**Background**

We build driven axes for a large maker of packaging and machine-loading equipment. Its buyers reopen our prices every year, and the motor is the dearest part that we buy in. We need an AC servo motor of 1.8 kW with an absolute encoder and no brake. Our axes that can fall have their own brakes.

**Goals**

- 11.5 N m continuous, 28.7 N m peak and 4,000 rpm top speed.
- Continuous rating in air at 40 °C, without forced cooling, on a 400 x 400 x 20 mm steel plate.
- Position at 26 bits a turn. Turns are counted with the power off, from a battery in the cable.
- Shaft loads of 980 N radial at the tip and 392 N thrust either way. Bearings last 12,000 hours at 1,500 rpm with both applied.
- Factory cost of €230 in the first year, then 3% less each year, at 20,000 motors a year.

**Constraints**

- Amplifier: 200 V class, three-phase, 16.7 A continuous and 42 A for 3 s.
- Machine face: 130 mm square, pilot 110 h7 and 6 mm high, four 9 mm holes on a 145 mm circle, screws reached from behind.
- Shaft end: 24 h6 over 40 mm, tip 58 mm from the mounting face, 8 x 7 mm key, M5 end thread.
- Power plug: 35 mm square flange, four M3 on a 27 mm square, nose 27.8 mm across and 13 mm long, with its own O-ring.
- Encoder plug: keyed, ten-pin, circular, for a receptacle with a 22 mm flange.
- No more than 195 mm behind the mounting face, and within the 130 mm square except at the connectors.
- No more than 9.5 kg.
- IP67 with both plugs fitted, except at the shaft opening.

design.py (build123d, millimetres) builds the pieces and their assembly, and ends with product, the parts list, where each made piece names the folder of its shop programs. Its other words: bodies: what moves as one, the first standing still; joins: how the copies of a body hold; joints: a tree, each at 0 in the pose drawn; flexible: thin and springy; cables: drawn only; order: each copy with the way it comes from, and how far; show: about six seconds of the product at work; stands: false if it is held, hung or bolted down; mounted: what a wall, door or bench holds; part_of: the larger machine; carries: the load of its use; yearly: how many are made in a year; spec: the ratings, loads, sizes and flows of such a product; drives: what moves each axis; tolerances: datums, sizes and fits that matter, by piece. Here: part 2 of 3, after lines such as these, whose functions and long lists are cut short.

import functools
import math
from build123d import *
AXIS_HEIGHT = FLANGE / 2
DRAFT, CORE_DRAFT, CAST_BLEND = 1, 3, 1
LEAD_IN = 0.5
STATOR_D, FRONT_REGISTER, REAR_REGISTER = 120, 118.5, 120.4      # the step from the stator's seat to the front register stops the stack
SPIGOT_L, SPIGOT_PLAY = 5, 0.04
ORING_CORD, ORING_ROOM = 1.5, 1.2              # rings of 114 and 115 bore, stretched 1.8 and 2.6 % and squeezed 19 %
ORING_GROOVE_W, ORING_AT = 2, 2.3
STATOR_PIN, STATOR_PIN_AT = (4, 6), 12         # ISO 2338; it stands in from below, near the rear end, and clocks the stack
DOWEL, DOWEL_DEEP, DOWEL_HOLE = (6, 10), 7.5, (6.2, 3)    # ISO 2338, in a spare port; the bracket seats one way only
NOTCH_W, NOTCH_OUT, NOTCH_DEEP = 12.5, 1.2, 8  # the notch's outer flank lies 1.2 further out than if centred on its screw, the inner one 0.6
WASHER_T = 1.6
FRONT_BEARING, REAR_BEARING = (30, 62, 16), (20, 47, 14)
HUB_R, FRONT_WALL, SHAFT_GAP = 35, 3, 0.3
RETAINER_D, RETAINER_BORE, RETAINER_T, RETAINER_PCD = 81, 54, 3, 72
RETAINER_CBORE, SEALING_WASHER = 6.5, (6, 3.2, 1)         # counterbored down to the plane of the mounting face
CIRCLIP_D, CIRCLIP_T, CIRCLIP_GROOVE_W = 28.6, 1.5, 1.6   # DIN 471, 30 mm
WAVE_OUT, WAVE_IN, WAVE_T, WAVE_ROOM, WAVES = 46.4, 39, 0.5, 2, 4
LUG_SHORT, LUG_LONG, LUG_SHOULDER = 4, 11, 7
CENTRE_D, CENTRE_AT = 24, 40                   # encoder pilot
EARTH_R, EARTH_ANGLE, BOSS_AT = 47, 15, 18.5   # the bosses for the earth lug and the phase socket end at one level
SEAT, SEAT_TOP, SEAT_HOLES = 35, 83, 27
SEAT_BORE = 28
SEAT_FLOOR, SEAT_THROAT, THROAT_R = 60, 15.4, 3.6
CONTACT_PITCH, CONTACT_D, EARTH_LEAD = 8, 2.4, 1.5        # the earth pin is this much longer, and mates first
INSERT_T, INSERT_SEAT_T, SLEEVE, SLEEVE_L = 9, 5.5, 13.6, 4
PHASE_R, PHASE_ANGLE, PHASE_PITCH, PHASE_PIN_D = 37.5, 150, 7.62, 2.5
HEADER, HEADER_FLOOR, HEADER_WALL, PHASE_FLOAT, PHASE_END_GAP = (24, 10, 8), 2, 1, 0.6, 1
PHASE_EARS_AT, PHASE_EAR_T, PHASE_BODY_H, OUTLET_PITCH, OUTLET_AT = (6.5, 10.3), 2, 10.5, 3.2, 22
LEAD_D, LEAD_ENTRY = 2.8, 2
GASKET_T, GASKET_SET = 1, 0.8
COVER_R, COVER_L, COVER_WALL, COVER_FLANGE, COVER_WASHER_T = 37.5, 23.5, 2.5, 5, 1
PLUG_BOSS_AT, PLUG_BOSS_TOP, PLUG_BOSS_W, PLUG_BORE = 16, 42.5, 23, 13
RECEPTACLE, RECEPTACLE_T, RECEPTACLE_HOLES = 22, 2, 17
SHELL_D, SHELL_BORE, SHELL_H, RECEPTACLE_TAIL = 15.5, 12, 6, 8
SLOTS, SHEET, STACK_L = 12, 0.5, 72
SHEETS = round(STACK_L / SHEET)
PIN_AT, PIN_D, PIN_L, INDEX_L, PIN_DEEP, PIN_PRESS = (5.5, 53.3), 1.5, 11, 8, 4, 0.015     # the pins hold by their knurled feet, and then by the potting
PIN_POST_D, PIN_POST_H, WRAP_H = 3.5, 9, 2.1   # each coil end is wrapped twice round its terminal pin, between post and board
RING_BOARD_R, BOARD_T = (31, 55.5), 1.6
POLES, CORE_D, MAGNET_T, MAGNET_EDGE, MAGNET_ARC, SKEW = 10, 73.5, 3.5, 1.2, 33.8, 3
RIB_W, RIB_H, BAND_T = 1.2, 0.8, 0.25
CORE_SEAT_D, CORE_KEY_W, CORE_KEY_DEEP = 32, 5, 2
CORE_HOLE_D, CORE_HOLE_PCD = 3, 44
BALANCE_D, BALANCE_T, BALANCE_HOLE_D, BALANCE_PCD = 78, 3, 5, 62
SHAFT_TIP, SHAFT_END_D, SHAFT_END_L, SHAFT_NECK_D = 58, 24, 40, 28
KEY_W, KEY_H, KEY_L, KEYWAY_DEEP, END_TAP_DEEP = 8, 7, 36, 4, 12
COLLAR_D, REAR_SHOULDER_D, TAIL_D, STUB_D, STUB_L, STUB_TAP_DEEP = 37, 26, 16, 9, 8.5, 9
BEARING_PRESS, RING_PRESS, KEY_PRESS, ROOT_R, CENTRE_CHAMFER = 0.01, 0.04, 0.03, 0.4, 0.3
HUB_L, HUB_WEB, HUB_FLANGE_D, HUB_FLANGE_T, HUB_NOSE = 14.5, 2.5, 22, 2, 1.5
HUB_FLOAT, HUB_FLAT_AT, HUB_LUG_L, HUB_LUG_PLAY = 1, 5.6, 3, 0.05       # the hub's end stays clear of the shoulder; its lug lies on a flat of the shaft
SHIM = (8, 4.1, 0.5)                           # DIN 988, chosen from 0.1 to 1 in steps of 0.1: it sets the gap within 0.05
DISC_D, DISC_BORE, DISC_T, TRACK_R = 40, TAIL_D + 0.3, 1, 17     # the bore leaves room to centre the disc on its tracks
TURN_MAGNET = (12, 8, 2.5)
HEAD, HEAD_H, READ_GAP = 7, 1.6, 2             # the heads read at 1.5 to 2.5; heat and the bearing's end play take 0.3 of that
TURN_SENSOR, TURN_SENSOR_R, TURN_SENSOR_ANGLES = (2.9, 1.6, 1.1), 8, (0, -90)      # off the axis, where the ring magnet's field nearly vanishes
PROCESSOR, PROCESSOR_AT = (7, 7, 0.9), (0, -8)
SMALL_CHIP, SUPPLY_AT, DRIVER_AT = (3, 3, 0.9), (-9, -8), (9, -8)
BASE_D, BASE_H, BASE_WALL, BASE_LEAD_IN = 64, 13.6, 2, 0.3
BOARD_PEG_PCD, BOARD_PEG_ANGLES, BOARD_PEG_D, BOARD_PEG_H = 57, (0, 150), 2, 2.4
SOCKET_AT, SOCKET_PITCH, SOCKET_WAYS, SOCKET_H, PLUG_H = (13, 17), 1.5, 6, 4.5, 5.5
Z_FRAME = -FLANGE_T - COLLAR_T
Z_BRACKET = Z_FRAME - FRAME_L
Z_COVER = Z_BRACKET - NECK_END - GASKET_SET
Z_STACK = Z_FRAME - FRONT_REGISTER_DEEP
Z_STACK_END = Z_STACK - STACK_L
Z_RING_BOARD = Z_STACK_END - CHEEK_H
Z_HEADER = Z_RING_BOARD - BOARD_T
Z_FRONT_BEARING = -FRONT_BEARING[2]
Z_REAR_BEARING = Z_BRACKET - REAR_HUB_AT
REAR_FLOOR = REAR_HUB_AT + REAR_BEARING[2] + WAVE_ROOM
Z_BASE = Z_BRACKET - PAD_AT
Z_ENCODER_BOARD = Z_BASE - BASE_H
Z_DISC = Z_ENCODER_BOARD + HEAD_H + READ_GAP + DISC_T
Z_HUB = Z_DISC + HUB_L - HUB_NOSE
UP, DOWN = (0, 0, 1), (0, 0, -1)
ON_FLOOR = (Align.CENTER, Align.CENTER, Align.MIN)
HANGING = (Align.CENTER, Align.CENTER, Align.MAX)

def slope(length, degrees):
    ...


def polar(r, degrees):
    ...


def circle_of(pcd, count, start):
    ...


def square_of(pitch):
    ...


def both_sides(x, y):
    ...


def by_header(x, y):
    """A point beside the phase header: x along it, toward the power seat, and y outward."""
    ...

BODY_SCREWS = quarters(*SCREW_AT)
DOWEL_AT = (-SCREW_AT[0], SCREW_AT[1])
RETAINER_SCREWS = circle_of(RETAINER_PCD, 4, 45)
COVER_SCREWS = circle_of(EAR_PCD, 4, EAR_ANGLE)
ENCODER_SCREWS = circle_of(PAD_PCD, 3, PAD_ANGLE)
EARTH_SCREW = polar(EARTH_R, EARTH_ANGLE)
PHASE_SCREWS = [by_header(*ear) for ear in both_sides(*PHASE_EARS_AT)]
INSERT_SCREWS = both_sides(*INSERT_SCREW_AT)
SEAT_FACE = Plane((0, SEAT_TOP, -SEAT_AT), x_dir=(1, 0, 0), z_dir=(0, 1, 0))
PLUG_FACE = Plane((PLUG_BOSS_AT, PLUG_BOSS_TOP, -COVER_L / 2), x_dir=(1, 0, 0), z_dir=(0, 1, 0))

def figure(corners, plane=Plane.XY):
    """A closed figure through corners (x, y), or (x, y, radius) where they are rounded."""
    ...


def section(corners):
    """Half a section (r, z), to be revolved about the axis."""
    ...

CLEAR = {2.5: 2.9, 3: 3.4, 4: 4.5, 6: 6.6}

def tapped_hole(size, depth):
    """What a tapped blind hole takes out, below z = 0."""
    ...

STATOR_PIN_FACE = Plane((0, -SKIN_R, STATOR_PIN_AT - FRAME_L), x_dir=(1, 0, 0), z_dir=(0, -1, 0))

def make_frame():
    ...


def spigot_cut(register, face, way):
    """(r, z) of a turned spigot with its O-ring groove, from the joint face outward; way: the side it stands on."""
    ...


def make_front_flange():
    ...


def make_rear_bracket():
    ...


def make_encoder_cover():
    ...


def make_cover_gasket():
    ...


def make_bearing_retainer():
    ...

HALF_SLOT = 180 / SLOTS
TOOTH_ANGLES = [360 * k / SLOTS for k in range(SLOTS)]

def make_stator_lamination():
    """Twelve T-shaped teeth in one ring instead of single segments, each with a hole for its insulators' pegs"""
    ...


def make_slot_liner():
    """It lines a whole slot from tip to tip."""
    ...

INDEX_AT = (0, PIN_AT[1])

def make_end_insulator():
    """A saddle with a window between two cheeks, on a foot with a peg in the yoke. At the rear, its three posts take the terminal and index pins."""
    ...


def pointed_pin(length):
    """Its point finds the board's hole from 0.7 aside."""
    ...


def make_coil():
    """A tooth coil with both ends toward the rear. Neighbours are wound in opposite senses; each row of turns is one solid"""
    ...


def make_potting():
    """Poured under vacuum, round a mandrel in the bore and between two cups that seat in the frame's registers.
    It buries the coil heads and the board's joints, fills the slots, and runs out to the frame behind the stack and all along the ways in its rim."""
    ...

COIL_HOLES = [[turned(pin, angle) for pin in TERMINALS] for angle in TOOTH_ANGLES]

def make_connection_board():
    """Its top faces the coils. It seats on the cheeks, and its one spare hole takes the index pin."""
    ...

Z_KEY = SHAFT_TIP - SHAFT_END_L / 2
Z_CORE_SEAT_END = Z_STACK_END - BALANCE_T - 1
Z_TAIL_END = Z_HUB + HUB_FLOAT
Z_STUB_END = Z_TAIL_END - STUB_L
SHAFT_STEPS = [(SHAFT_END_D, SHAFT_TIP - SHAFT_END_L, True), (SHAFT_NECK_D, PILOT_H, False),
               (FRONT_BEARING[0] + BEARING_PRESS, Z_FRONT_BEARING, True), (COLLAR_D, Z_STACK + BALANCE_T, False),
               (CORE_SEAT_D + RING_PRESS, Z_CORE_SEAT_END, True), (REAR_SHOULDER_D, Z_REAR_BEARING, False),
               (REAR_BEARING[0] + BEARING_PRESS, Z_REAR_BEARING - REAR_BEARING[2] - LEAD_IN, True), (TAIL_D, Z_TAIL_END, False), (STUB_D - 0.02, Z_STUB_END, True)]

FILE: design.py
# The output key's way and that of the core's tabs: shaft diameter, depth, middle, length, width
KEYWAYS = [(SHAFT_END_D, KEYWAY_DEEP, Z_KEY, KEY_L + 0.2, KEY_W - KEY_PRESS),
           (CORE_SEAT_D, CORE_KEY_DEEP + 0.3, (Z_STACK + Z_CORE_SEAT_END) / 2, Z_STACK - Z_CORE_SEAT_END + CORE_KEY_W, CORE_KEY_W)]


def shaft_outline(stock=0.0):
    """(r, z) from the tip to the tail, with a lead-in on every step and stock on the ground ones; a third number rounds a root."""
    steps = [(0, 0)] + [(d / 2, stock * ground) for d, _, ground in SHAFT_STEPS] + [(0, 0)]
    ends = [SHAFT_TIP] + [z for _, z, _ in SHAFT_STEPS]
    points = []
    for before, after, z in zip(steps, steps[1:], ends):
        (small, on_small), (large, on_large), way = (before, after, 1) if after > before else (after, before, -1)
        step = [(small + on_small, z, ROOT_R)] * bool(small) + [(large - LEAD_IN, z), (large + on_large, z - way * (LEAD_IN + on_large))]
        points += step[::way]
    return points


def make_shaft():
    with BuildPart() as shaft:
        revolve(section([(0, SHAFT_TIP), *shaft_outline(), (0, Z_STUB_END)]), axis=Axis.Z)
        with Locations((0, 0, CIRCLIP_GROOVE_W / 2)):
            Cylinder(COLLAR_D / 2, CIRCLIP_GROOVE_W, mode=Mode.SUBTRACT)
            Cylinder(CIRCLIP_D / 2, CIRCLIP_GROOVE_W)
        for d, deep, middle, length, width in KEYWAYS:
            with BuildSketch(Plane.XZ.offset(deep - d / 2)):
                with Locations((0, middle)):
                    SlotOverall(length, width, rotation=90)
            extrude(amount=-KEY_H, mode=Mode.SUBTRACT)
        with Locations((0, HUB_FLAT_AT, Z_TAIL_END)):
            Box(TAIL_D, TAIL_D, HUB_LUG_L, align=(Align.CENTER, Align.MIN, Align.MIN), mode=Mode.SUBTRACT)
        # Both tapped ends are centres for grinding
        for place, size, depth in ((Location((0, 0, SHAFT_TIP)), 5, END_TAP_DEEP), (Location((0, 0, Z_STUB_END), (180, 0, 0)), 4, STUB_TAP_DEEP)):
            with Locations(place):
                add(tapped_hole(size, depth), mode=Mode.SUBTRACT)
                Cone(0, size / 2 + CENTRE_CHAMFER, size / 2 + CENTRE_CHAMFER, align=HANGING, mode=Mode.SUBTRACT)
    return shaft.part


POLE_ANGLES = [360 * k / POLES + SKEW / 2 for k in range(POLES)]     # from the key; the second stack is turned over
CORE_HOLES = [polar(CORE_HOLE_PCD / 2, 90 + angle + 180 / POLES) for angle in POLE_ANGLES]


def rotor_face():
    """Ribs locate the magnets; the key tab stands half the skew off a pole."""
    with BuildSketch() as sketch:
        Circle(CORE_D / 2)
        with PolarLocations(CORE_D / 2, POLES, 90 + POLE_ANGLES[0] + 180 / POLES):
            RectangleRounded(2 * RIB_H, RIB_W, 0.3)
        Circle((CORE_SEAT_D + RING_PRESS + 0.06) / 2, mode=Mode.SUBTRACT)
        with Locations((0, CORE_SEAT_D / 2)):
            RectangleRounded(CORE_KEY_W - 0.06, 2 * CORE_KEY_DEEP, 0.4)
        with Locations(*CORE_HOLES):
            Circle(CORE_HOLE_D / 2, mode=Mode.SUBTRACT)
    return sketch.sketch


def make_rotor_lamination():
    with BuildPart() as lamination:
        extrude(rotor_face(), SHEET, dir=UP)
    return lamination.part


def make_magnet():
    """Thick in the middle and thin at the edges, for a sinusoidal field."""
    r, left, right = CORE_D / 2, 90 + MAGNET_ARC / 2, 90 - MAGNET_ARC / 2
    with BuildPart() as magnet:
        with BuildSketch():
            with BuildLine():
                ThreePointArc(polar(r, left), (0, r), polar(r, right))
                Line(polar(r, right), polar(r + MAGNET_EDGE, right))
                ThreePointArc(polar(r + MAGNET_EDGE, right), (0, r + MAGNET_T), polar(r + MAGNET_EDGE, left))
                Line(polar(r + MAGNET_EDGE, left), polar(r, left))
            make_face()
        extrude(amount=STACK_L / 2, dir=UP)
    return magnet.part


def ring(outside, bore, height):
    with BuildPart() as part:
        Cylinder(outside / 2, height, align=ON_FLOOR)
        Hole(bore / 2)
    return part.part


def make_magnet_band():
    bore = CORE_D + 2 * MAGNET_T
    return ring(bore + 2 * BAND_T, bore, STACK_L)


BALANCE_HOLES = circle_of(BALANCE_PCD, POLES, 90)


def balance_bore():
    r = CORE_SEAT_D / 2
    return [(r + LEAD_IN, BALANCE_T), (r, BALANCE_T - LEAD_IN), (r, LEAD_IN), (r + LEAD_IN, 0)]


def make_balance_ring():
    """Its holes take the balancing putty."""
    with BuildPart() as disc:
        revolve(section([*balance_bore(), (BALANCE_D / 2, 0), (BALANCE_D / 2, BALANCE_T)]), axis=Axis.Z)
        with Locations(*BALANCE_HOLES):
            Hole(BALANCE_HOLE_D / 2)
    return disc.part


# ================================================================ encoder; +z points to the rear here

HUB_BORE_L, HUB_HEAD_D, HUB_POCKET_D = STUB_L - HUB_FLOAT + SHIM[2], 7.5, TURN_MAGNET[0] + 0.1


def make_encoder_hub():
    r, seat, pocket = TAIL_D / 2, HUB_L - HUB_NOSE, HUB_POCKET_D / 2
    with BuildPart() as hub:
        revolve(section([(STUB_D / 2 + LEAD_IN, 0), (STUB_D / 2 + LEAD_IN, -HUB_LUG_L), (r - 0.3, -HUB_LUG_L), (r, 0.3 - HUB_LUG_L),
                         (r, seat - HUB_FLANGE_T), (HUB_FLANGE_D / 2, seat - HUB_FLANGE_T), (HUB_FLANGE_D / 2, seat),
                         (r, seat), (r, HUB_L - 0.3), (r - 0.3, HUB_L), (pocket, HUB_L), (pocket, HUB_L - TURN_MAGNET[2]), (HUB_HEAD_D / 2, HUB_L - TURN_MAGNET[2]),
                         (HUB_HEAD_D / 2, HUB_BORE_L + HUB_WEB), (CLEAR[4] / 2, HUB_BORE_L + HUB_WEB), (CLEAR[4] / 2, HUB_BORE_L), (STUB_D / 2, HUB_BORE_L), (STUB_D / 2, LEAD_IN)]),
                axis=Axis.Z)
        with Locations((0, HUB_FLAT_AT + HUB_LUG_PLAY)):
            Box(2 * TAIL_D, 2 * TAIL_D, HUB_LUG_L, align=(Align.CENTER, Align.MAX, Align.MAX), mode=Mode.SUBTRACT)
    return hub.part


# The encoder is drawn turned over about y, so that its screws keep their places
HEADS_AT = [(0, -TRACK_R), (0, TRACK_R)]
BOARD_PEGS = [polar(BOARD_PEG_PCD / 2, angle) for angle in BOARD_PEG_ANGLES]
SOCKET_PINS = [(-SOCKET_AT[0] + (k - (SOCKET_WAYS - 1) / 2) * SOCKET_PITCH, SOCKET_AT[1]) for k in range(SOCKET_WAYS)]
POST_D, PEG_RIB_W = 7.6, 2.8


def make_encoder_base():
    """A cup that shuts in the disc. It sits on the bracket's pilot, carries the board on three posts and locates it by two pegs."""
    r, lean, peg = BASE_D / 2, slope(BASE_H, DRAFT), BOARD_PEG_D / 2 - 0.025
    with BuildPart() as base:
        revolve(section([(CENTRE_D / 2 + 0.05 + BASE_LEAD_IN, 0), (r, 0), (r - lean, BASE_H), (r - BASE_WALL + lean, BASE_H), (r - BASE_WALL, BASE_WALL, 1),
                         (CENTRE_D / 2 + 0.08, BASE_WALL), (CENTRE_D / 2 + 0.05, BASE_LEAD_IN)]), axis=Axis.Z)
        with Locations(*ENCODER_SCREWS):
            Cone(POST_D / 2 + lean, POST_D / 2, BASE_H, align=ON_FLOOR)
            Cone(CLEAR[3] / 2 + lean, CLEAR[3] / 2, BASE_H, align=ON_FLOOR, mode=Mode.SUBTRACT)
        for angle, at in zip(BOARD_PEG_ANGLES, BOARD_PEGS):
            with BuildSketch():
                with PolarLocations(BOARD_PEG_PCD / 2 + 0.7, 1, angle):
                    RectangleRounded(PEG_RIB_W + 1.4, PEG_RIB_W, 1)
            extrude(amount=BASE_H, taper=DRAFT)
            with Locations((*at, BASE_H)):
                Cylinder(peg, BOARD_PEG_H - LEAD_IN, align=ON_FLOOR)
                with Locations((0, 0, BOARD_PEG_H - LEAD_IN)):
                    Cone(peg, peg - 0.3, LEAD_IN, align=ON_FLOOR)
    return base.part


SOCKET_HOLE_D, BOARD_HOLE_D, BOARD_PEG_HOLE_D = 0.7, 3.2, BOARD_PEG_D + 0.1


def make_encoder_board():
    with BuildPart() as board:
        with BuildSketch():
            Circle(BASE_D / 2)
            for holes, d in ((ENCODER_SCREWS, BOARD_HOLE_D), (BOARD_PEGS, BOARD_PEG_HOLE_D), (SOCKET_PINS, SOCKET_HOLE_D)):
                with Locations(*holes):
                    Circle(d / 2, mode=Mode.SUBTRACT)
        extrude(amount=BOARD_T)
    return board.part


def block(length, width, height):
    with BuildPart() as part:
        Box(length, width, height, align=ON_FLOOR)
    return part.part


SOCKET_L = (SOCKET_WAYS - 1) * SOCKET_PITCH + 3


def make_board_socket():
    with BuildPart() as socket:
        Box(SOCKET_L, 3.5, SOCKET_H, align=ON_FLOOR)
        with Locations((0, 0, 1.5)):
            Box(SOCKET_L - 1.2, 2.4, SOCKET_H, align=ON_FLOOR, mode=Mode.SUBTRACT)
            with Locations((0, 1.5)):
                Box(2, 1, SOCKET_H, align=ON_FLOOR, mode=Mode.SUBTRACT)
        with GridLocations(SOCKET_PITCH, 1, SOCKET_WAYS, 1):
            Cylinder(0.25, 2.7, align=HANGING)
    return socket.part


def make_harness_plug():
    with BuildPart() as plug:
        Box(SOCKET_L - 1.15, 2.45, PLUG_H - 1.5, align=ON_FLOOR)
        with Locations((0, 1.4)):
            Box(1.8, 0.6, PLUG_H - 1.5, align=ON_FLOOR)
    return plug.part


# ================================================================ connectors and standard parts

# Ten pins in rows of three, four and three
PIN_PITCH = 2.4
PINS = [(PIN_PITCH * (k - (count - 1) / 2), PIN_PITCH * row) for row, count in ((-1, 3), (0, 4), (1, 3)) for k in range(count)]


def receptacle_plate(bore):
    with BuildSketch() as sketch:
        RectangleRounded(RECEPTACLE, RECEPTACLE, 2.5)
        with Locations(*square_of(RECEPTACLE_HOLES)):
            Circle(CLEAR[2.5] / 2, mode=Mode.SUBTRACT)
        Circle(bore / 2, mode=Mode.SUBTRACT)
    return sketch.sketch


def make_encoder_receptacle():
    r, top = SHELL_D / 2, RECEPTACLE_T + SHELL_H
    with BuildPart() as receptacle:
        extrude(receptacle_plate(SHELL_D - 1), RECEPTACLE_T, dir=UP)
        revolve(section([(0, -5), (5.8, -5), (5.8, 0), (r, 0), (r, top - 4.5), (r - 0.5, top - 4.2), (r - 0.5, top - 3), (r, top - 2.7), (r, top - 0.4), (r - 0.4, top),
                         (SHELL_BORE / 2, top), (SHELL_BORE / 2, 1), (5, 1), (5, -2), (0, -2)]), axis=Axis.Z)
        with Locations((0, -SHELL_BORE / 2, 1)):
            Box(1.5, 1.4, SHELL_H, align=ON_FLOOR)
        with Locations(*[(x, y, -RECEPTACLE_TAIL) for x, y in PINS]):
            Cylinder(0.5, RECEPTACLE_TAIL + RECEPTACLE_T + 1, align=ON_FLOOR)
    return receptacle.part


def make_receptacle_gasket():
    with BuildPart() as gasket:
        extrude(receptacle_plate(PLUG_BORE), GASKET_T, dir=UP)
    return gasket.part


CONTACTS = square_of(CONTACT_PITCH)            # W, V, U, earth


def insert_face():
    with BuildSketch() as sketch:
        Circle(SEAT_BORE / 2 - 0.1)
        with Locations(*INSERT_SCREWS):
            Circle(CLEAR[3] / 2, mode=Mode.SUBTRACT)
    return sketch.sketch


def make_power_receptacle():
    """Four shrouded crimp pins in a keyed insulator, screwed to the floor of the open seat; its sleeve lines the cast throat"""
    with BuildPart() as receptacle:
        extrude(insert_face(), INSERT_T, dir=UP)
        chamfer([e for e in receptacle.edges().filter_by(GeomType.CIRCLE) if e.radius > SEAT_BORE / 4], 0.3)
        with BuildSketch():
            RectangleRounded(SLEEVE, SLEEVE, THROAT_R - 0.6)
        extrude(amount=-SLEEVE_L)
        with Locations(*[(x, y, -SLEEVE_L) for x, y in CONTACTS]):
            Cylinder(LEAD_D / 2 + 0.1, LEAD_ENTRY, align=ON_FLOOR, mode=Mode.SUBTRACT)
        for contact in CONTACTS:
            with Locations((*contact, 1)):
                Cylinder(2.7, INSERT_T, align=ON_FLOOR, mode=Mode.SUBTRACT)
                Cylinder(CONTACT_D / 2, INSERT_T - 1.5 - EARTH_LEAD * (contact != CONTACTS[3]), align=ON_FLOOR)
        with BuildSketch(Plane.XY.offset(INSERT_SEAT_T)):
            with Locations(*[(x + math.copysign(2, x), y) for x, y in INSERT_SCREWS]):
                SlotCenterToCenter(4, 5.9)
        extrude(amount=INSERT_T, mode=Mode.SUBTRACT)
        with Locations((0, SEAT_BORE / 2 - 1, 2)):
            Box(3, 4, INSERT_T, align=ON_FLOOR, mode=Mode.SUBTRACT)
    return receptacle.part


def make_power_gasket():
    with BuildPart() as gasket:
        with BuildSketch():
            add(insert_face())
            RectangleRounded(SLEEVE + 0.4, SLEEVE + 0.4, THROAT_R - 0.4, mode=Mode.SUBTRACT)
        extrude(amount=GASKET_T)
    return gasket.part


def keyed_pocket(shrink, z):
    """The header's pocket, with one corner cut off as a key."""
    x, y = (size / 2 - HEADER_WALL - shrink for size in HEADER[:2])
    return figure([(-x, -y), (x, -y), (x, y - 2), (x - 2, y), (-x, y)], Plane.XY.offset(z))


def make_phase_header():
    """It hangs from the connection board's rear face"""
    with BuildPart() as header:
        Box(*HEADER, align=HANGING)
        extrude(keyed_pocket(0, -HEADER_FLOOR), HEADER[2], dir=DOWN, mode=Mode.SUBTRACT)
        with Locations((0, 0, BOARD_T + 1.2)), GridLocations(PHASE_PITCH, 1, 3, 1):
            Cylinder(PHASE_PIN_D / 2, BOARD_T + 0.7 + HEADER[2], align=HANGING)
    return header.part


OUTLETS = [(HEADER[0] / 2 - LEAD_ENTRY, k * OUTLET_PITCH, Z_BRACKET - OUTLET_AT - Z_HEADER) for k in (1, 0, -1)]     # U, V, W


def make_phase_socket():
    """Drawn about the header that it mates; its contacts float, and its leads leave at the end toward the seat"""
    tip, body, ears = -HEADER_FLOOR - PHASE_END_GAP, -HEADER[2] - PHASE_END_GAP, Z_BRACKET - BOSS_AT - Z_HEADER
    with BuildPart() as socket:
        extrude(keyed_pocket(PHASE_FLOAT, tip), tip - body, dir=DOWN)
        chamfer(socket.faces().sort_by(Axis.Z)[-1].edges(), 0.6)
        with Locations((0, 0, body)):
            Box(*HEADER[:2], PHASE_BODY_H, align=HANGING)
        with BuildSketch(Plane.XY.offset(ears)):
            with Locations((0, PHASE_EARS_AT[1] - 1.5)):
                RectangleRounded(2 * PHASE_EARS_AT[0] + 9, 12, 2)
            with Locations(*both_sides(*PHASE_EARS_AT)):
                Circle(CLEAR[4] / 2, mode=Mode.SUBTRACT)
        extrude(amount=PHASE_EAR_T)
        with Locations((0, 0, tip)), GridLocations(PHASE_PITCH, 1, 3, 1):
            Cylinder(PHASE_PIN_D / 2, tip - body, align=HANGING, mode=Mode.SUBTRACT)
        with Locations(*[Location(outlet, (0, 90, 0)) for outlet in OUTLETS]):
            Cylinder(LEAD_D / 2 + 0.05, LEAD_ENTRY, align=ON_FLOOR, mode=Mode.SUBTRACT)
    return socket.part


LUG_T, LUG_L, LUG_BARREL = 0.8, 14, 4.4


def make_earth_lug():
    with BuildPart() as lug:
        with BuildSketch():
            Circle(4.25)
            Rectangle(3.6, LUG_L - 5, align=(Align.CENTER, Align.MIN))
            Circle(2.15, mode=Mode.SUBTRACT)
        extrude(amount=LUG_T)
        with BuildSketch(Plane.XZ.offset(-LUG_L)):
            with Locations((0, LUG_BARREL / 2 + 0.1)):
                Circle(LUG_BARREL / 2)
        extrude(amount=7)
    return lug.part


def bearing_rings(size, split):
    """The inner ring with its raceway, and the outer ring with the ball track and both seals; they part at the diameter split."""
    bore, outside, width = size
    r, big, edge, ball = bore / 2, outside / 2, 0.6, 0.3 * (outside - bore) / 2
    with BuildPart() as inner:
        revolve(section([(r, 0, edge), (split / 2, 0), (split / 2, width), (r, width, edge)]), axis=Axis.Z)
        with Locations((0, 0, width / 2)):
            Torus((r + big) / 2, ball, mode=Mode.SUBTRACT)
    with BuildPart() as outer:
        lip, land = split / 2 + SHAFT_GAP, big - 0.27 * (big - r)
        revolve(section([(lip, 0.3), (land, 0.3), (land, 0), (big, 0, edge), (big, width, edge), (land, width), (land, width - 0.3), (lip, width - 0.3)]), axis=Axis.Z)
        with Locations((0, 0, width / 2)):
            Torus((r + big) / 2, ball - 0.02)
    return inner.part, outer.part


def make_wave_washer():
    """3.1 mm high when free; drawn 0.2 into the ring that it presses."""
    steps, rise = 12 * WAVES, (WAVE_ROOM + 0.2 - WAVE_T) / 2
    cuts = []
    for k in range(steps + 1):
        z = rise * (1 - math.cos(2 * math.pi * WAVES * k / steps))
        cuts.append(section([(WAVE_IN / 2, z), (WAVE_OUT / 2, z), (WAVE_OUT / 2, z + WAVE_T), (WAVE_IN / 2, z + WAVE_T)]).rotate(Axis.Z, 360 * k / steps).face())
    with BuildPart() as washer:
        for k in range(0, steps, 6):
            loft(cuts[k:k + 7])
    return washer.part


def make_circlip():
    with BuildPart() as clip:
        with BuildSketch():
            with Locations((0, -0.7)):
                Circle(CIRCLIP_D / 2 + 2.8)
            with Locations((-3.4, 17), (3.4, 17)):
                Circle(2.4)
                Circle(1, mode=Mode.SUBTRACT)
            Circle(CIRCLIP_D / 2, mode=Mode.SUBTRACT)
            Rectangle(2.4, 25, align=(Align.CENTER, Align.MIN), mode=Mode.SUBTRACT)
        extrude(amount=CIRCLIP_T)
    return clip.part


def make_key():
    with BuildPart() as key:
        with BuildSketch(Plane.XZ):
            SlotOverall(KEY_L, KEY_W, rotation=90)
        extrude(amount=-KEY_H)
        chamfer([e for f in key.faces().filter_by(Plane.XZ) for e in f.edges()], 0.3)
    return key.part


def make_oring(register):
    """As stretched onto the floor of its groove."""
    with BuildPart() as oring:
        Torus(register / 2 - ORING_ROOM + ORING_CORD / 2, ORING_CORD / 2)
    return oring.part


def spring_washer(outside, bore, height):
    """DIN 7980"""
    with BuildPart() as washer:
        add(ring(outside, bore, height))
        Box(height / 3, outside, height, align=(Align.CENTER, Align.MIN, Align.MIN), mode=Mode.SUBTRACT)
    return washer.part


def dowel(d, length):
    """ISO 2338"""
    with BuildPart() as pin:
        Cylinder(d / 2, length, align=ON_FLOOR)
        chamfer(pin.edges().filter_by(GeomType.CIRCLE), d / 10)
    return pin.part


def shank(d, length):
    return [(0, -length), (0.39 * d, -length), (d / 2, -length + 0.11 * d), (d / 2, 0)]


def cap_screw(d, length):
    """ISO 4762"""
    head, key = {3: (5.5, 2.5), 4: (7, 3), 6: (10, 5)}[d]
    with BuildPart() as screw:
        revolve(section([*shank(d, length), (head / 2, 0), (head / 2, 0.9 * d), (0.45 * head, d), (0, d)]), axis=Axis.Z)
        with BuildSketch(Plane.XY.offset(d)):
            RegularPolygon(key / 2, 6, major_radius=False)
        extrude(amount=-0.55 * d, mode=Mode.SUBTRACT)
    return screw.part


def pan_screw(d, length):
    """ISO 7045"""
    head, high = {2.5: (5, 2.1), 4: (8, 3.1)}[d]
    with BuildPart() as screw:
        revolve(section([*shank(d, length), (head / 2, 0), (head / 2, high, 0.55 * high), (0, high)]), axis=Axis.Z)
        with BuildSketch(Plane.XY.offset(high)):
            Rectangle(0.55 * head, 0.13 * head)
            Rectangle(0.13 * head, 0.55 * head)
        extrude(amount=-0.6 * high, mode=Mode.SUBTRACT)
    return screw.part


# ================================================================ assembly

MOTOR = Plane((0, 0, AXIS_HEIGHT), x_dir=(0, 1, 0), z_dir=(1, 0, 0)).location     # the flange face; the shaft points to +x


def fore(z, xy=(0, 0), turn=0):
    """A place at a station of the axis, facing the shaft's tip."""
    return MOTOR * Location((*xy, z), (0, 0, turn))


def aft(z, xy=(0, 0), turn=0):
    """The same, turned over to face the rear."""
    return fore(z, xy, turn) * Rot(0, 180, 0)


ON_SEAT = fore(Z_BRACKET) * SEAT_FACE.location * Pos(0, 0, SEAT_FLOOR - SEAT_TOP)
ON_PLUG_BOSS = fore(Z_COVER) * PLUG_FACE.location
ON_EARTH = fore(Z_BRACKET - BOSS_AT, EARTH_SCREW, 30)
ON_HEADER = fore(Z_HEADER, by_header(0, 0), PHASE_ANGLE - 90)
ON_BOARD = aft(Z_ENCODER_BOARD - BOARD_T, SOCKET_AT)
Z_MIDDLE = Z_STACK - STACK_L / 2
MAGNET_PLACES = [way(Z_MIDDLE) * Rot(0, 0, a) for way in (fore, aft) for a in POLE_ANGLES]
SQUEEZE = (GASKET_T - GASKET_SET) / 2

if __name__ == "__main__":
    stator_sheet, rotor_sheet = make_stator_lamination(), make_rotor_lamination()
    liner, insulator, coil, magnet, balance_ring = make_slot_liner(), make_end_insulator(), make_coil(), make_magnet(), make_balance_ring()
    front_inner, front_outer = bearing_rings(FRONT_BEARING, 40)
    rear_inner, rear_outer = bearing_rings(REAR_BEARING, 28.6)
    body_washer, cover_washer, sealing_washer = spring_washer(9.9, 6.1, WASHER_T), spring_washer(5.6, 3.1, COVER_WASHER_T), ring(*SEALING_WASHER)
    terminal, head, turn_sensor, socket_screw = pointed_pin(PIN_L), block(HEAD, HEAD, HEAD_H), block(*TURN_SENSOR), pan_screw(4, 8)
    body_screw, short_screw, long_screw, receptacle_screw = cap_screw(6, 25), cap_screw(3, 12), cap_screw(3, 20), pan_screw(2.5, 8)
    under_heads = [fore(-NOTCH_DEEP, xy) for xy in BODY_SCREWS] + [aft(Z_BRACKET - LUG_LONG, xy) for xy in BODY_SCREWS]
    assembly = Compound(children=[
        fore(Z_FRAME) * make_frame(),  # Frame-1
        fore(0) * make_front_flange(),  # Front flange-1
        fore(Z_BRACKET) * make_rear_bracket(),  # Rear bracket-1
        fore(Z_COVER) * make_encoder_cover(),  # Encoder cover-1
        fore(Z_COVER - SQUEEZE) * make_cover_gasket(),  # Cover gasket-1
        fore(Z_FRAME - ORING_AT) * make_oring(FRONT_REGISTER),  # Front O-ring-1
        fore(Z_BRACKET + ORING_AT) * make_oring(REAR_REGISTER),  # Rear O-ring-1
        fore(Z_FRAME) * STATOR_PIN_FACE.location * Pos(0, 0, -STATOR_PIN[1]) * dowel(*STATOR_PIN),  # Stator pin-1
        aft(Z_BRACKET + DOWEL_DEEP, DOWEL_AT) * dowel(*DOWEL),  # Bracket dowel-1
        *[place * body_washer for place in under_heads],  # Spring washer
        *[place * Pos(0, 0, WASHER_T) * body_screw for place in under_heads],  # Body screw
        *[aft(Z_COVER - COVER_FLANGE, xy) * cover_washer for xy in COVER_SCREWS],  # Cover washer
        *[aft(Z_COVER - COVER_FLANGE - COVER_WASHER_T, xy) * short_screw for xy in COVER_SCREWS],  # Cover screw, thread lock
        *[fore(Z_STACK - (n + 1) * SHEET) * stator_sheet for n in range(SHEETS)],  # Stator lamination
        *[fore(Z_MIDDLE, turn=a + HALF_SLOT) * liner for a in TOOTH_ANGLES],  # Slot liner
        *[place * insulator for a in TOOTH_ANGLES for place in (fore(Z_STACK, turn=a), aft(Z_STACK_END, turn=a))],  # End insulator
        *[aft(Z_STACK_END - PIN_POST_H + PIN_DEEP, xy) * terminal for pair in COIL_HOLES for xy in pair],  # Terminal pin
        aft(Z_RING_BOARD + PIN_DEEP, INDEX_AT) * pointed_pin(INDEX_L),  # Index pin-1
        *[fore(Z_MIDDLE, turn=a) * coil for a in TOOTH_ANGLES],  # Stator coil
        fore(Z_MIDDLE) * make_potting(),  # Stator potting-1
        fore(Z_HEADER) * make_connection_board(),  # Connection board-1
        ON_HEADER * make_phase_header(),  # Phase header-1
        ON_HEADER * make_phase_socket(),  # Phase socket-1
        *[fore(Z_BRACKET - BOSS_AT + PHASE_EAR_T, xy) * socket_screw for xy in PHASE_SCREWS],  # Socket screw, thread lock
        fore(0) * make_shaft(),  # Shaft-1
        fore(Z_KEY, (0, SHAFT_END_D / 2 - KEYWAY_DEEP)) * make_key(),  # Key-1
        *[(fore(Z_STACK - (n + 1) * SHEET) if n < SHEETS / 2 else aft(Z_STACK - n * SHEET)) * rotor_sheet for n in range(SHEETS)],  # Rotor lamination
        *[place * magnet for place in MAGNET_PLACES],  # Rotor magnet
        fore(Z_STACK_END) * make_magnet_band(),  # Magnet band-1
        *[place * balance_ring for place in (fore(Z_STACK), aft(Z_STACK_END))],  # Balance ring
        fore(Z_FRONT_BEARING) * front_inner,  # Front bearing inner ring-1
        fore(Z_FRONT_BEARING) * front_outer,  # Front bearing outer ring-1
        fore(0) * make_circlip(),  # Circlip-1
        fore(Z_FRONT_BEARING - RETAINER_T) * make_bearing_retainer(),  # Bearing retainer-1
        *[fore(0, xy) * sealing_washer for xy in RETAINER_SCREWS],  # Sealing washer
        *[fore(SEALING_WASHER[2], xy) * long_screw for xy in RETAINER_SCREWS],  # Retainer screw, thread lock
        aft(Z_REAR_BEARING) * rear_inner,  # Rear bearing inner ring-1
        aft(Z_REAR_BEARING) * rear_outer,  # Rear bearing outer ring-1
        fore(Z_BRACKET - REAR_FLOOR) * make_wave_washer(),  # Wave washer-1
        ON_SEAT * Pos(0, 0, -SQUEEZE) * make_power_gasket(),  # Power gasket-1
        ON_SEAT * Pos(0, 0, GASKET_SET) * make_power_receptacle(),  # Power receptacle-1
        *[ON_SEAT * Pos(x, y, GASKET_SET + INSERT_SEAT_T) * short_screw for x, y in INSERT_SCREWS],  # Power screw, thread lock
        ON_EARTH * make_earth_lug(),  # Earth lug-1
        ON_EARTH * Pos(0, 0, LUG_T) * pan_screw(4, 6),  # Earth screw, thread lock-1
        aft(Z_STUB_END) * ring(*SHIM),  # Hub shim-1
        aft(Z_HUB) * make_encoder_hub(),  # Encoder hub-1
        aft(Z_HUB - HUB_BORE_L - HUB_WEB) * cap_screw(4, 10),  # Hub screw, thread lock-1
        aft(Z_DISC) * ring(DISC_D, DISC_BORE, DISC_T),  # Code disc-1
        aft(Z_HUB - HUB_L + TURN_MAGNET[2]) * ring(*TURN_MAGNET),  # Turn magnet-1
        aft(Z_BASE) * make_encoder_base(),  # Encoder base-1
        aft(Z_ENCODER_BOARD) * make_encoder_board(),  # Encoder board-1
        *[fore(Z_ENCODER_BOARD, xy) * head for xy in HEADS_AT],  # Read head
        *[fore(Z_ENCODER_BOARD, polar(TURN_SENSOR_R, a), a) * turn_sensor for a in TURN_SENSOR_ANGLES],  # Turn sensor
        aft(Z_ENCODER_BOARD - BOARD_T, PROCESSOR_AT) * block(*PROCESSOR),  # Encoder processor-1
        aft(Z_ENCODER_BOARD - BOARD_T, SUPPLY_AT) * block(*SMALL_CHIP),  # Supply chip-1
        aft(Z_ENCODER_BOARD - BOARD_T, DRIVER_AT) * block(*SMALL_CHIP),  # Line driver-1

        *[aft(Z_ENCODER_BOARD - BOARD_T, xy) * long_screw for xy in ENCODER_SCREWS],  # Encoder screw, thread lock
        ON_BOARD * make_board_socket(),  # Board socket-1
        ON_BOARD * Pos(0, 0, 1.5) * make_harness_plug(),  # Harness plug-1
        ON_PLUG_BOSS * Pos(0, 0, -SQUEEZE) * make_receptacle_gasket(),  # Receptacle gasket-1
        ON_PLUG_BOSS * Pos(0, 0, GASKET_SET) * make_encoder_receptacle(),  # Encoder receptacle-1
        *[ON_PLUG_BOSS * Pos(x, y, GASKET_SET + RECEPTACLE_T) * receptacle_screw for x, y in square_of(RECEPTACLE_HOLES)],  # Receptacle screw, thread lock
    ])


# ================================================================ product

def copies(name, count):
    return [f"{name}-{n + 1}" for n in range(count)]


def put(names, way=None, travel=0, **more):
    step = {"put": [names] if isinstance(names, str) else list(names), **more}
    return {**step, "from": list(way), "travel": travel} if way else step


def with_washers(screws, washers, way, travel):
    """Each washer goes onto its screw first."""
    return [step for screw, washer in zip(screws, washers)
            for step in ({"group": f"{screw} with washer", "steps": [put(screw), put(washer, [-v for v in way], 26)]}, put(f"@{screw} with washer", way, travel))]


def toward(place, direction=UP):
    return [round(v, 4) for v in (place * Pos(*direction)).position - place.position]


def through(place, point, direction):
    """A point of a cable, given in the coordinates of a place."""
    return ["stator", [round(v, 2) for v in (place * Pos(*point)).position], toward(place, Vector(*direction).normalized())]


FRONT, REAR, TOP, BELOW = (1, 0, 0), (-1, 0, 0), (0, 0, 1), (0, 0, -1)
STACK, CORE = copies("Stator lamination", SHEETS), copies("Rotor lamination", SHEETS)
COILS, MAGNETS = copies("Stator coil", SLOTS), copies("Rotor magnet", 2 * POLES)
LINERS, INSULATORS, TERMINAL_PINS = copies("Slot liner", SLOTS), copies("End insulator", 2 * SLOTS), copies("Terminal pin", 2 * SLOTS)
HEADS = copies("Read head", 2)
TURN_SENSORS, CHIPS = copies("Turn sensor", 2), ["Encoder processor-1", "Supply chip-1", "Line driver-1"]
BODY_SCREW, SPRING_WASHER = copies("Body screw", 8), copies("Spring washer", 8)
FRONT_RINGS, REAR_RINGS = ([f"{end} bearing {ring} ring-1" for ring in ("inner", "outer")] for end in ("Front", "Rear"))


def stacked(sheets):
    """Laminations are stacked on a mandrel and baked, and handled as one from then on."""
    return [put(sheets[0]), *[put(sheet, REAR, 2) for sheet in sheets[1:]]]


def power_lead(start, contact, colour):
    """A short lead, crimped at both ends, that is laid in the open bracket and never moves again."""
    return {"d": LEAD_D, "finish": f"{colour} plastic", "through": [*start, through(ON_SEAT, (*contact, GASKET_SET - SLEEVE_L), UP),
                                                                    through(ON_SEAT, (*contact, GASKET_SET - SLEEVE_L + LEAD_ENTRY), UP)]}


def from_outlet(x, y, z):
    return [through(ON_HEADER, (x + out, y, z), (1, 0, 0)) for out in (0, LEAD_ENTRY)]


def encoder_wire(way, pin, colour):
    """Folded once behind the board, so that the plug is reached with the cover held aside."""
    x, bend, fold, low = (way - (SOCKET_WAYS - 1) / 2) * SOCKET_PITCH, 2.8, 28, PLUG_H + 2.8
    ways = [((x, 0, PLUG_H), UP), ((x, -bend, low), (0, -1, 0)), ((x, -fold, low), (0, -1, 0)), ((x, -fold - bend, low + bend), UP),
            ((x, -fold, low + 2 * bend), (0, 1, 0)), ((x, -3, low + 2 * bend), (0, 1, 0))]
    return {"d": 0.8, "finish": f"{colour} plastic",
            "through": [*(through(ON_BOARD, *point) for point in ways), through(ON_PLUG_BOSS, (*PINS[pin], GASKET_SET - RECEPTACLE_TAIL), UP)]}


def levels(*faces):
    """Turned faces (r, z) that lie in a chain of lengths."""
    return [{"at": [r, 0, z], "place": 0.05} for r, z in faces]


def spigot_bands(register, face, way):
    (land, _), _, (floor, _), *_ = spigot_cut(register, face, way)
    return [{"at": [land, 0, face + way * (SPIGOT_L - 1)], "size": "h7"}, {"at": [floor, 0, face + way * ORING_AT], "size": "h9"}]


M7 = [-0.035, 0]                               # on the stator's seat
K5 = [round(over - BEARING_PRESS, 3) for over in (0.002, 0.011)]     # k5 on the bore of either bearing, from the seat as drawn

product = {
    "name": "AC servo motor, 1.8 kW, 130 mm flange",
    "yearly": 20000,
    "pieces": {
        "Frame": {"folder": "frame", "material": "aluminium 6063-T6", "finish": "black paint"},
        "Front flange": {"folder": "front_flange", "material": "aluminium A380", "finish": "black paint"},
        "Rear bracket": {"folder": "rear_bracket", "material": "aluminium A380", "finish": "black paint"},
        "Encoder cover": {"folder": "encoder_cover", "material": "aluminium A380", "finish": "black paint"},
        "Cover gasket": {"folder": "cover_gasket", "material": "rubber NBR", "finish": "black rubber"},
        "Bearing retainer": {"folder": "bearing_retainer", "material": "structural steel S355", "finish": "zinc steel"},
        "Stator lamination": {"folder": "stator_lamination", "material": "electrical steel M400-50A", "finish": "steel"},
        "Slot liner": {"folder": "slot_liner", "material": "PPSU", "finish": "#e8dcb8 plastic"},
        "End insulator": {"folder": "end_insulator", "material": "PPS-GF40", "finish": "#d8c9a0 plastic"},
        "Connection board": {"folder": "connection_board", "material": "FR4"},
        "Shaft": {"folder": "shaft", "material": "steel C45", "finish": "steel"},
        "Rotor lamination": {"folder": "rotor_lamination", "material": "electrical steel M400-50A", "finish": "steel"},
        "Balance ring": {"folder": "balance_ring", "material": "stainless steel 304", "finish": "stainless steel"},
        "Encoder hub": {"folder": "encoder_hub", "material": "stainless steel 303", "finish": "stainless steel"},
        "Encoder base": {"folder": "encoder_base", "material": "PPS-GF40", "finish": "black plastic"},
        "Encoder board": {"folder": "encoder_board", "material": "FR4"},
        "Stator coil": {"bought": "enamelled copper winding wire 1.06 mm, class F, 33 turns wound on the tooth", "material": "copper", "finish": "copper", "grams": 52},
        "Terminal pin": {"bought": "pointed terminal pin 1.5 x 11 with a knurled foot, tinned", "material": "brass C260", "finish": "tin"},
        "Index pin": {"bought": "pointed pin 1.5 x 8 with a knurled foot, tinned", "material": "brass C260", "finish": "tin"},
        "Stator potting": {"bought": "filled epoxy potting resin, class F, poured", "material": "epoxy", "finish": "#4a3a2a plastic", "grams": 160},
        "Rotor magnet": {"bought": "arc magnet NdFeB N42SH 22 x 3.5 x 36, nickel plated", "material": "NdFeB", "finish": "nickel", "grams": 16.5},
        "Magnet band": {"bought": "glass-fibre banding tape 0.25 mm with epoxy, wound on and cured", "material": "glass fibre", "finish": "#c8c090 plastic", "grams": 9},
        "Front bearing inner ring": {"bought": "deep-groove ball bearing 6206-2RS, 30 x 62 x 16", "material": "bearing steel 100Cr6", "finish": "steel", "grams": 60},
        "Front bearing outer ring": {"bought": "deep-groove ball bearing 6206-2RS, 30 x 62 x 16", "material": "bearing steel 100Cr6", "finish": "steel", "grams": 140},
        "Rear bearing inner ring": {"bought": "deep-groove ball bearing 6204-2RS, 20 x 47 x 14", "material": "bearing steel 100Cr6", "finish": "steel", "grams": 32},
        "Rear bearing outer ring": {"bought": "deep-groove ball bearing 6204-2RS, 20 x 47 x 14", "material": "bearing steel 100Cr6", "finish": "steel", "grams": 74},
        "Wave washer": {"bought": "wave spring washer 46.4 x 39 x 0.5 for a 47 mm bearing, 4 waves, free height 3.1, 170 N at 2", "material": "spring steel", "finish": "blackened steel", "flexible": True},
        "Circlip": {"bought": "circlip DIN 471 30 x 1.5", "material": "spring steel", "finish": "blackened steel", "flexible": True},
        "Key": {"bought": "parallel key DIN 6885 A 8 x 7 x 36", "material": "steel C45", "finish": "steel"},
        "Front O-ring": {"bought": "O-ring 114 x 1.5, 70 Shore", "material": "rubber NBR", "finish": "black rubber"},
        "Rear O-ring": {"bought": "O-ring 115 x 1.5, 70 Shore", "material": "rubber NBR", "finish": "black rubber"},
        "Stator pin": {"bought": "ISO2338 4x6"},
        "Bracket dowel": {"bought": "ISO2338 6x10"},
        "Body screw": {"bought": "ISO4762 M6x25", "finish": "zinc steel"},
        "Spring washer": {"bought": "spring lock washer DIN 7980 M6", "material": "spring steel", "finish": "zinc steel"},
        "Cover washer": {"bought": "spring lock washer DIN 7980 M3", "material": "spring steel", "finish": "zinc steel"},
        "Cover screw, thread lock": {"bought": "ISO4762 M3x12", "finish": "zinc steel"},
        "Retainer screw, thread lock": {"bought": "ISO4762 M3x20", "finish": "zinc steel"},
        "Sealing washer": {"bought": "soft aluminium sealing washer 3.2 x 6 x 1", "material": "aluminium 1050-H14", "finish": "aluminium"},
        "Hub shim": {"bought": "shim ring DIN 988 4 x 8 x 0.5", "material": "steel DC01", "finish": "steel"},
        "Hub screw, thread lock": {"bought": "ISO4762 M4x10"},
        "Encoder screw, thread lock": {"bought": "ISO4762 M3x20", "finish": "zinc steel"},
        "Earth screw, thread lock": {"bought": "ISO7045 M4x6", "finish": "zinc steel"},
        "Socket screw, thread lock": {"bought": "ISO7045 M4x8", "finish": "zinc steel"},
        "Power screw, thread lock": {"bought": "ISO4762 M3x12"},
        "Receptacle screw, thread lock": {"bought": "ISO7045 M2.5x8", "finish": "zinc steel"},
        "Earth lug": {"bought": "ring terminal M4 for 2.5 mm2, tinned", "material": "copper", "finish": "tin"},
        "Power receptacle": {"bought": "keyed 4-pole power connector insert, 28 mm, screw-fixed, shrouded size 12 crimp pins with leading earth, 500 V 23 A, "
                                       "for a sealed cable plug with a 35 mm flange", "material": "PBT-GF30 V0", "finish": "black plastic", "grams": 14},
        "Power gasket": {"bought": "gasket for a 28 mm connector insert, 1 mm", "material": "rubber NBR", "finish": "black rubber"},
        "Phase header": {"bought": "keyed 3-way blind-mate power header, 7.62 mm pitch, 400 V 30 A", "material": "PPS-GF40", "finish": "black plastic", "grams": 3.5},
        "Phase socket": {"bought": "keyed 3-way blind-mate power socket with floating crimp contacts, 7.62 mm pitch, 400 V 30 A", "material": "PPS-GF40", "finish": "black plastic", "grams": 7},
        "Encoder receptacle": {"bought": "keyed 10-pin circular receptacle, 22 mm flange, IP67", "material": "zinc", "finish": "nickel", "grams": 12},
        "Receptacle gasket": {"bought": "gasket for a receptacle with a 22 mm flange, 1 mm", "material": "rubber NBR", "finish": "black rubber"},
        "Code disc": {"bought": "reflective absolute code disc, 2048 lines, chrome on glass, 40 x 16.3 x 1", "material": "glass", "finish": "chrome", "grams": 2.6},
        "Turn magnet": {"bought": "ring magnet 12 x 8 x 2.5, magnetised across", "material": "NdFeB", "finish": "nickel", "grams": 1.2},
        "Read head": {"bought": "reflective absolute encoder chip, 25 bit, with LED, sample-and-hold, interpolator and SPI, 3.3 V 25 mA, 7 x 7", "finish": "black plastic", "grams": 0.2},
        "Turn sensor": {"bought": "low-power TMR magnetic latch, sensitive along its length, switches below 5 mT, 3 V, 125 C, 2.9 x 1.6", "finish": "black plastic", "grams": 0.01},
        "Encoder processor": {"bought": "low-power microcontroller with flash memory and SPI, 3.3 V, 125 C, 7 x 7", "finish": "black plastic", "grams": 0.1},
        "Supply chip": {"bought": "3.3 V regulator with switch-over to a 3.6 V battery, 125 C, 3 x 3", "finish": "black plastic", "grams": 0.03},
        "Line driver": {"bought": "RS-485 transceiver, 3.3 V, 125 C, 3 x 3", "finish": "black plastic", "grams": 0.03},
        "Board socket": {"bought": "keyed 6-way header, 1.5 mm pitch, ZH pattern, rated 105 C", "material": "PA6-GF30", "finish": "white plastic", "grams": 0.2},
        "Harness plug": {"bought": "keyed 6-way crimp plug, 1.5 mm pitch, ZH pattern, rated 105 C", "material": "PA6-GF30", "finish": "white plastic", "grams": 0.2},
    },
    "bodies": {
        "stator": ["Frame-1"],
        "rotor": ["Shaft-1", "Key-1", *CORE, *MAGNETS, "Magnet band-1", *copies("Balance ring", 2), FRONT_RINGS[0], REAR_RINGS[0], "Circlip-1",
                  "Hub shim-1", "Encoder hub-1", "Hub screw, thread lock-1", "Code disc-1", "Turn magnet-1"],
    },
    "joints": [{"name": "shaft", "type": "hinge", "on": "stator", "moves": "rotor", "at": [0, 0, AXIS_HEIGHT], "axis": list(FRONT)}],
    "drives": [{"joint": "shaft", "by": [COILS[0], MAGNETS[0]], "rated": 11.5, "peak": 28.7, "speed": 4000 * 6, "brake": False}],
    "joins": [
        # Each stack is baked, and its varnish bonds the laminations
        *[[a, b, "glue"] for stack in (STACK, CORE) for a, b in zip(stack, stack[1:])],
        *[[name, "Frame-1", "press"] for name in (STACK[0], STACK[-1], "Stator pin-1", "Bracket dowel-1")],
        # The insulators are pegged to the stack and bonded by the potting; the wire is wound over them and the liners, not tied
        *[[name, STACK[-(n % 2)], "glue"] for n, name in enumerate(INSULATORS)],
        *[[COILS[n // 2], name, "tie"] for n, name in enumerate(INSULATORS)],
        *[[coil, liner, "tie"] for coil, liner in zip(COILS, LINERS)],
        *[[pin, INSULATORS[1::2][n // 2], "press"] for n, pin in enumerate(TERMINAL_PINS)], ["Index pin-1", INSULATORS[1], "press"],
        *[[pin, name, "solder"] for n, pin in enumerate(TERMINAL_PINS) for name in (COILS[n // 2], "Connection board-1")],
        ["Phase header-1", "Connection board-1", "solder"],
        *[["Stator potting-1", name, "glue"] for name in (*INSULATORS, STACK[0], STACK[-1], "Connection board-1", "Frame-1")],
        *[[name, "Shaft-1", "press"] for name in (*copies("Balance ring", 2), FRONT_RINGS[0], REAR_RINGS[0], "Key-1")],
        *[[CORE[end], name, "glue"] for end, balance in ((0, "Balance ring-1"), (-1, "Balance ring-2")) for name in ("Shaft-1", balance)],
        *[[magnet, CORE[0 if n < POLES else -1], "glue"] for n, magnet in enumerate(MAGNETS)],
        *[["Magnet band-1", magnet, "tie"] for magnet in MAGNETS],
        ["Circlip-1", "Shaft-1", "snap"],
        ["Code disc-1", "Encoder hub-1", "glue"], ["Turn magnet-1", "Encoder hub-1", "glue"],
        *[[name, "Encoder board-1", "solder"] for name in (*HEADS, *TURN_SENSORS, *CHIPS, "Board socket-1")],
        ["Harness plug-1", "Board socket-1", "press"],  # a friction lock that pulls apart by hand
    ],
    # Power: three phases of 200 V from the amplifier, 16.7 A rated and 42 A for 3 s, by the power receptacle and 2.5 mm2 leads U, V, W to the
    #   phase socket, and through its header to the connection board, which joins the coils in star, two in series and two such pairs in parallel.
    # Earth: from the receptacle's leading pin to its own screw in the bracket.
    # Encoder: 5 V, 0.15 A from the amplifier and 3.6 V from the cable's battery, with the RS-485 pair, by the ten-pin receptacle and six
    #   wires to the board's socket; the cable's shield ends on the receptacle's shell. The supply chip feeds
    #   the whole board from the 5 V, and only the processor and the turn sensors from the battery when the power is off.
    # No brake, fan, fuse or stop button: the amplifier has the fuses and the overload guard, and cuts the phases.
    "cables": [
        *[power_lead(from_outlet(*outlet), contact, colour) for outlet, contact, colour in zip(OUTLETS, CONTACTS[2::-1], ("red", "white", "blue"))],
        power_lead([through(ON_EARTH, (0, LUG_L, LUG_BARREL / 2), (0, 1, 0))], CONTACTS[3], "green"),
        *[encoder_wire(way, pin, colour) for way, (pin, colour) in enumerate(((6, "red"), (9, "black"), (5, "blue"), (4, "white"), (7, "orange"), (3, "grey")))],
    ],
    "order": [
        put("Frame-1"), put("Stator pin-1", BELOW, 10), put("Bracket dowel-1", REAR, 12),
        {"group": "wound stator", "steps": [
            *stacked(STACK), put(LINERS, REAR, 80), put(INSULATORS[::2], FRONT, 10), put(INSULATORS[1::2], REAR, 10),
            put([*TERMINAL_PINS, "Index pin-1"], REAR, 10),  # the index pin goes on the tooth opposite the keyway
            put(COILS, in_place="wound"),
            {"group": "ring board", "steps": [put("Connection board-1"), put("Phase header-1", REAR, 6)]}, put("@ring board", REAR, 10)]},
        # Wet with heat-curing epoxy, along the pin and down to the shoulder of the frame, which is heated to 150 C and then has 0.2 of play
        put("@wound stator", REAR, 100),
        # The registers swell with the shrinking and take their last cut after this, on a mandrel in the stator's bore; the frame's program cuts them before
        put("Stator potting-1", in_place="poured"),
        {"group": "rotor with flange", "steps": [
            put("Shaft-1"), put("Balance ring-1", REAR, 130),
            {"group": "front pack", "steps": stacked(CORE[:SHEETS // 2])}, put("@front pack", REAR, 130),
            {"group": "rear pack", "steps": stacked(CORE[SHEETS // 2:])}, put("@rear pack", REAR, 90),
            put("Balance ring-2", REAR, 50),
            *[put(magnet, toward(place, (0, 1, 0)), 10) for magnet, place in zip(MAGNETS, MAGNET_PLACES)],
            put("Magnet band-1", in_place="wound"), put(REAR_RINGS, REAR, 35),
            # Bearing and retainer are fixed in the open flange; a sleeve through its opening then presses the inner ring onto the shaft
            {"group": "flange", "steps": [put("Front flange-1"), put(FRONT_RINGS, REAR, 30), put("Bearing retainer-1", REAR, 15),
                                          *with_washers(copies("Retainer screw, thread lock", 4), copies("Sealing washer", 4), FRONT, 30), put("Front O-ring-1", REAR, 10)]},
            put("@flange", FRONT, 90), put("Circlip-1", FRONT, 65)]},
        put("@rotor with flange", FRONT, 135),
        *with_washers(BODY_SCREW[:4], SPRING_WASHER[:4], FRONT, 40),
        # The bracket is wired on the bench: the receptacle's four leads drop through the throat, three click into the socket, and one is screwed down
        {"group": "bracket", "steps": [put("Rear bracket-1"), put("Power gasket-1", TOP, 30), put("Power receptacle-1", TOP, 35), put(copies("Power screw, thread lock", 2), TOP, 35),
                                       put("Phase socket-1", FRONT, 35), put(copies("Socket screw, thread lock", 2), FRONT, 35),
                                       put("Earth lug-1", FRONT, 30), put("Earth screw, thread lock-1", FRONT, 35),
                                       put("Rear O-ring-1", FRONT, 10), put("Wave washer-1", FRONT, 40)]},
        put("@bracket", REAR, 55),
        *with_washers(BODY_SCREW[4:], SPRING_WASHER[4:], REAR, 50),
        put("Encoder base-1", REAR, 20),
        # The shim is chosen by gauging the shaft's end from the base's rim; the disc is centred on its tracks within 0.005 before its glue is cured
        {"group": "hub", "steps": [put("Encoder hub-1"), put("Code disc-1", REAR, 5), put("Turn magnet-1", REAR, 5), put("Hub shim-1", FRONT, 15)]}, put("@hub", REAR, 25),
        put("Hub screw, thread lock-1", REAR, 25),
        {"group": "board", "steps": [put("Encoder board-1"), put([*HEADS, *TURN_SENSORS], FRONT, 5), put(CHIPS, REAR, 5), put("Board socket-1", REAR, 6)]},
        put("@board", REAR, 15), put(copies("Encoder screw, thread lock", 3), REAR, 25),
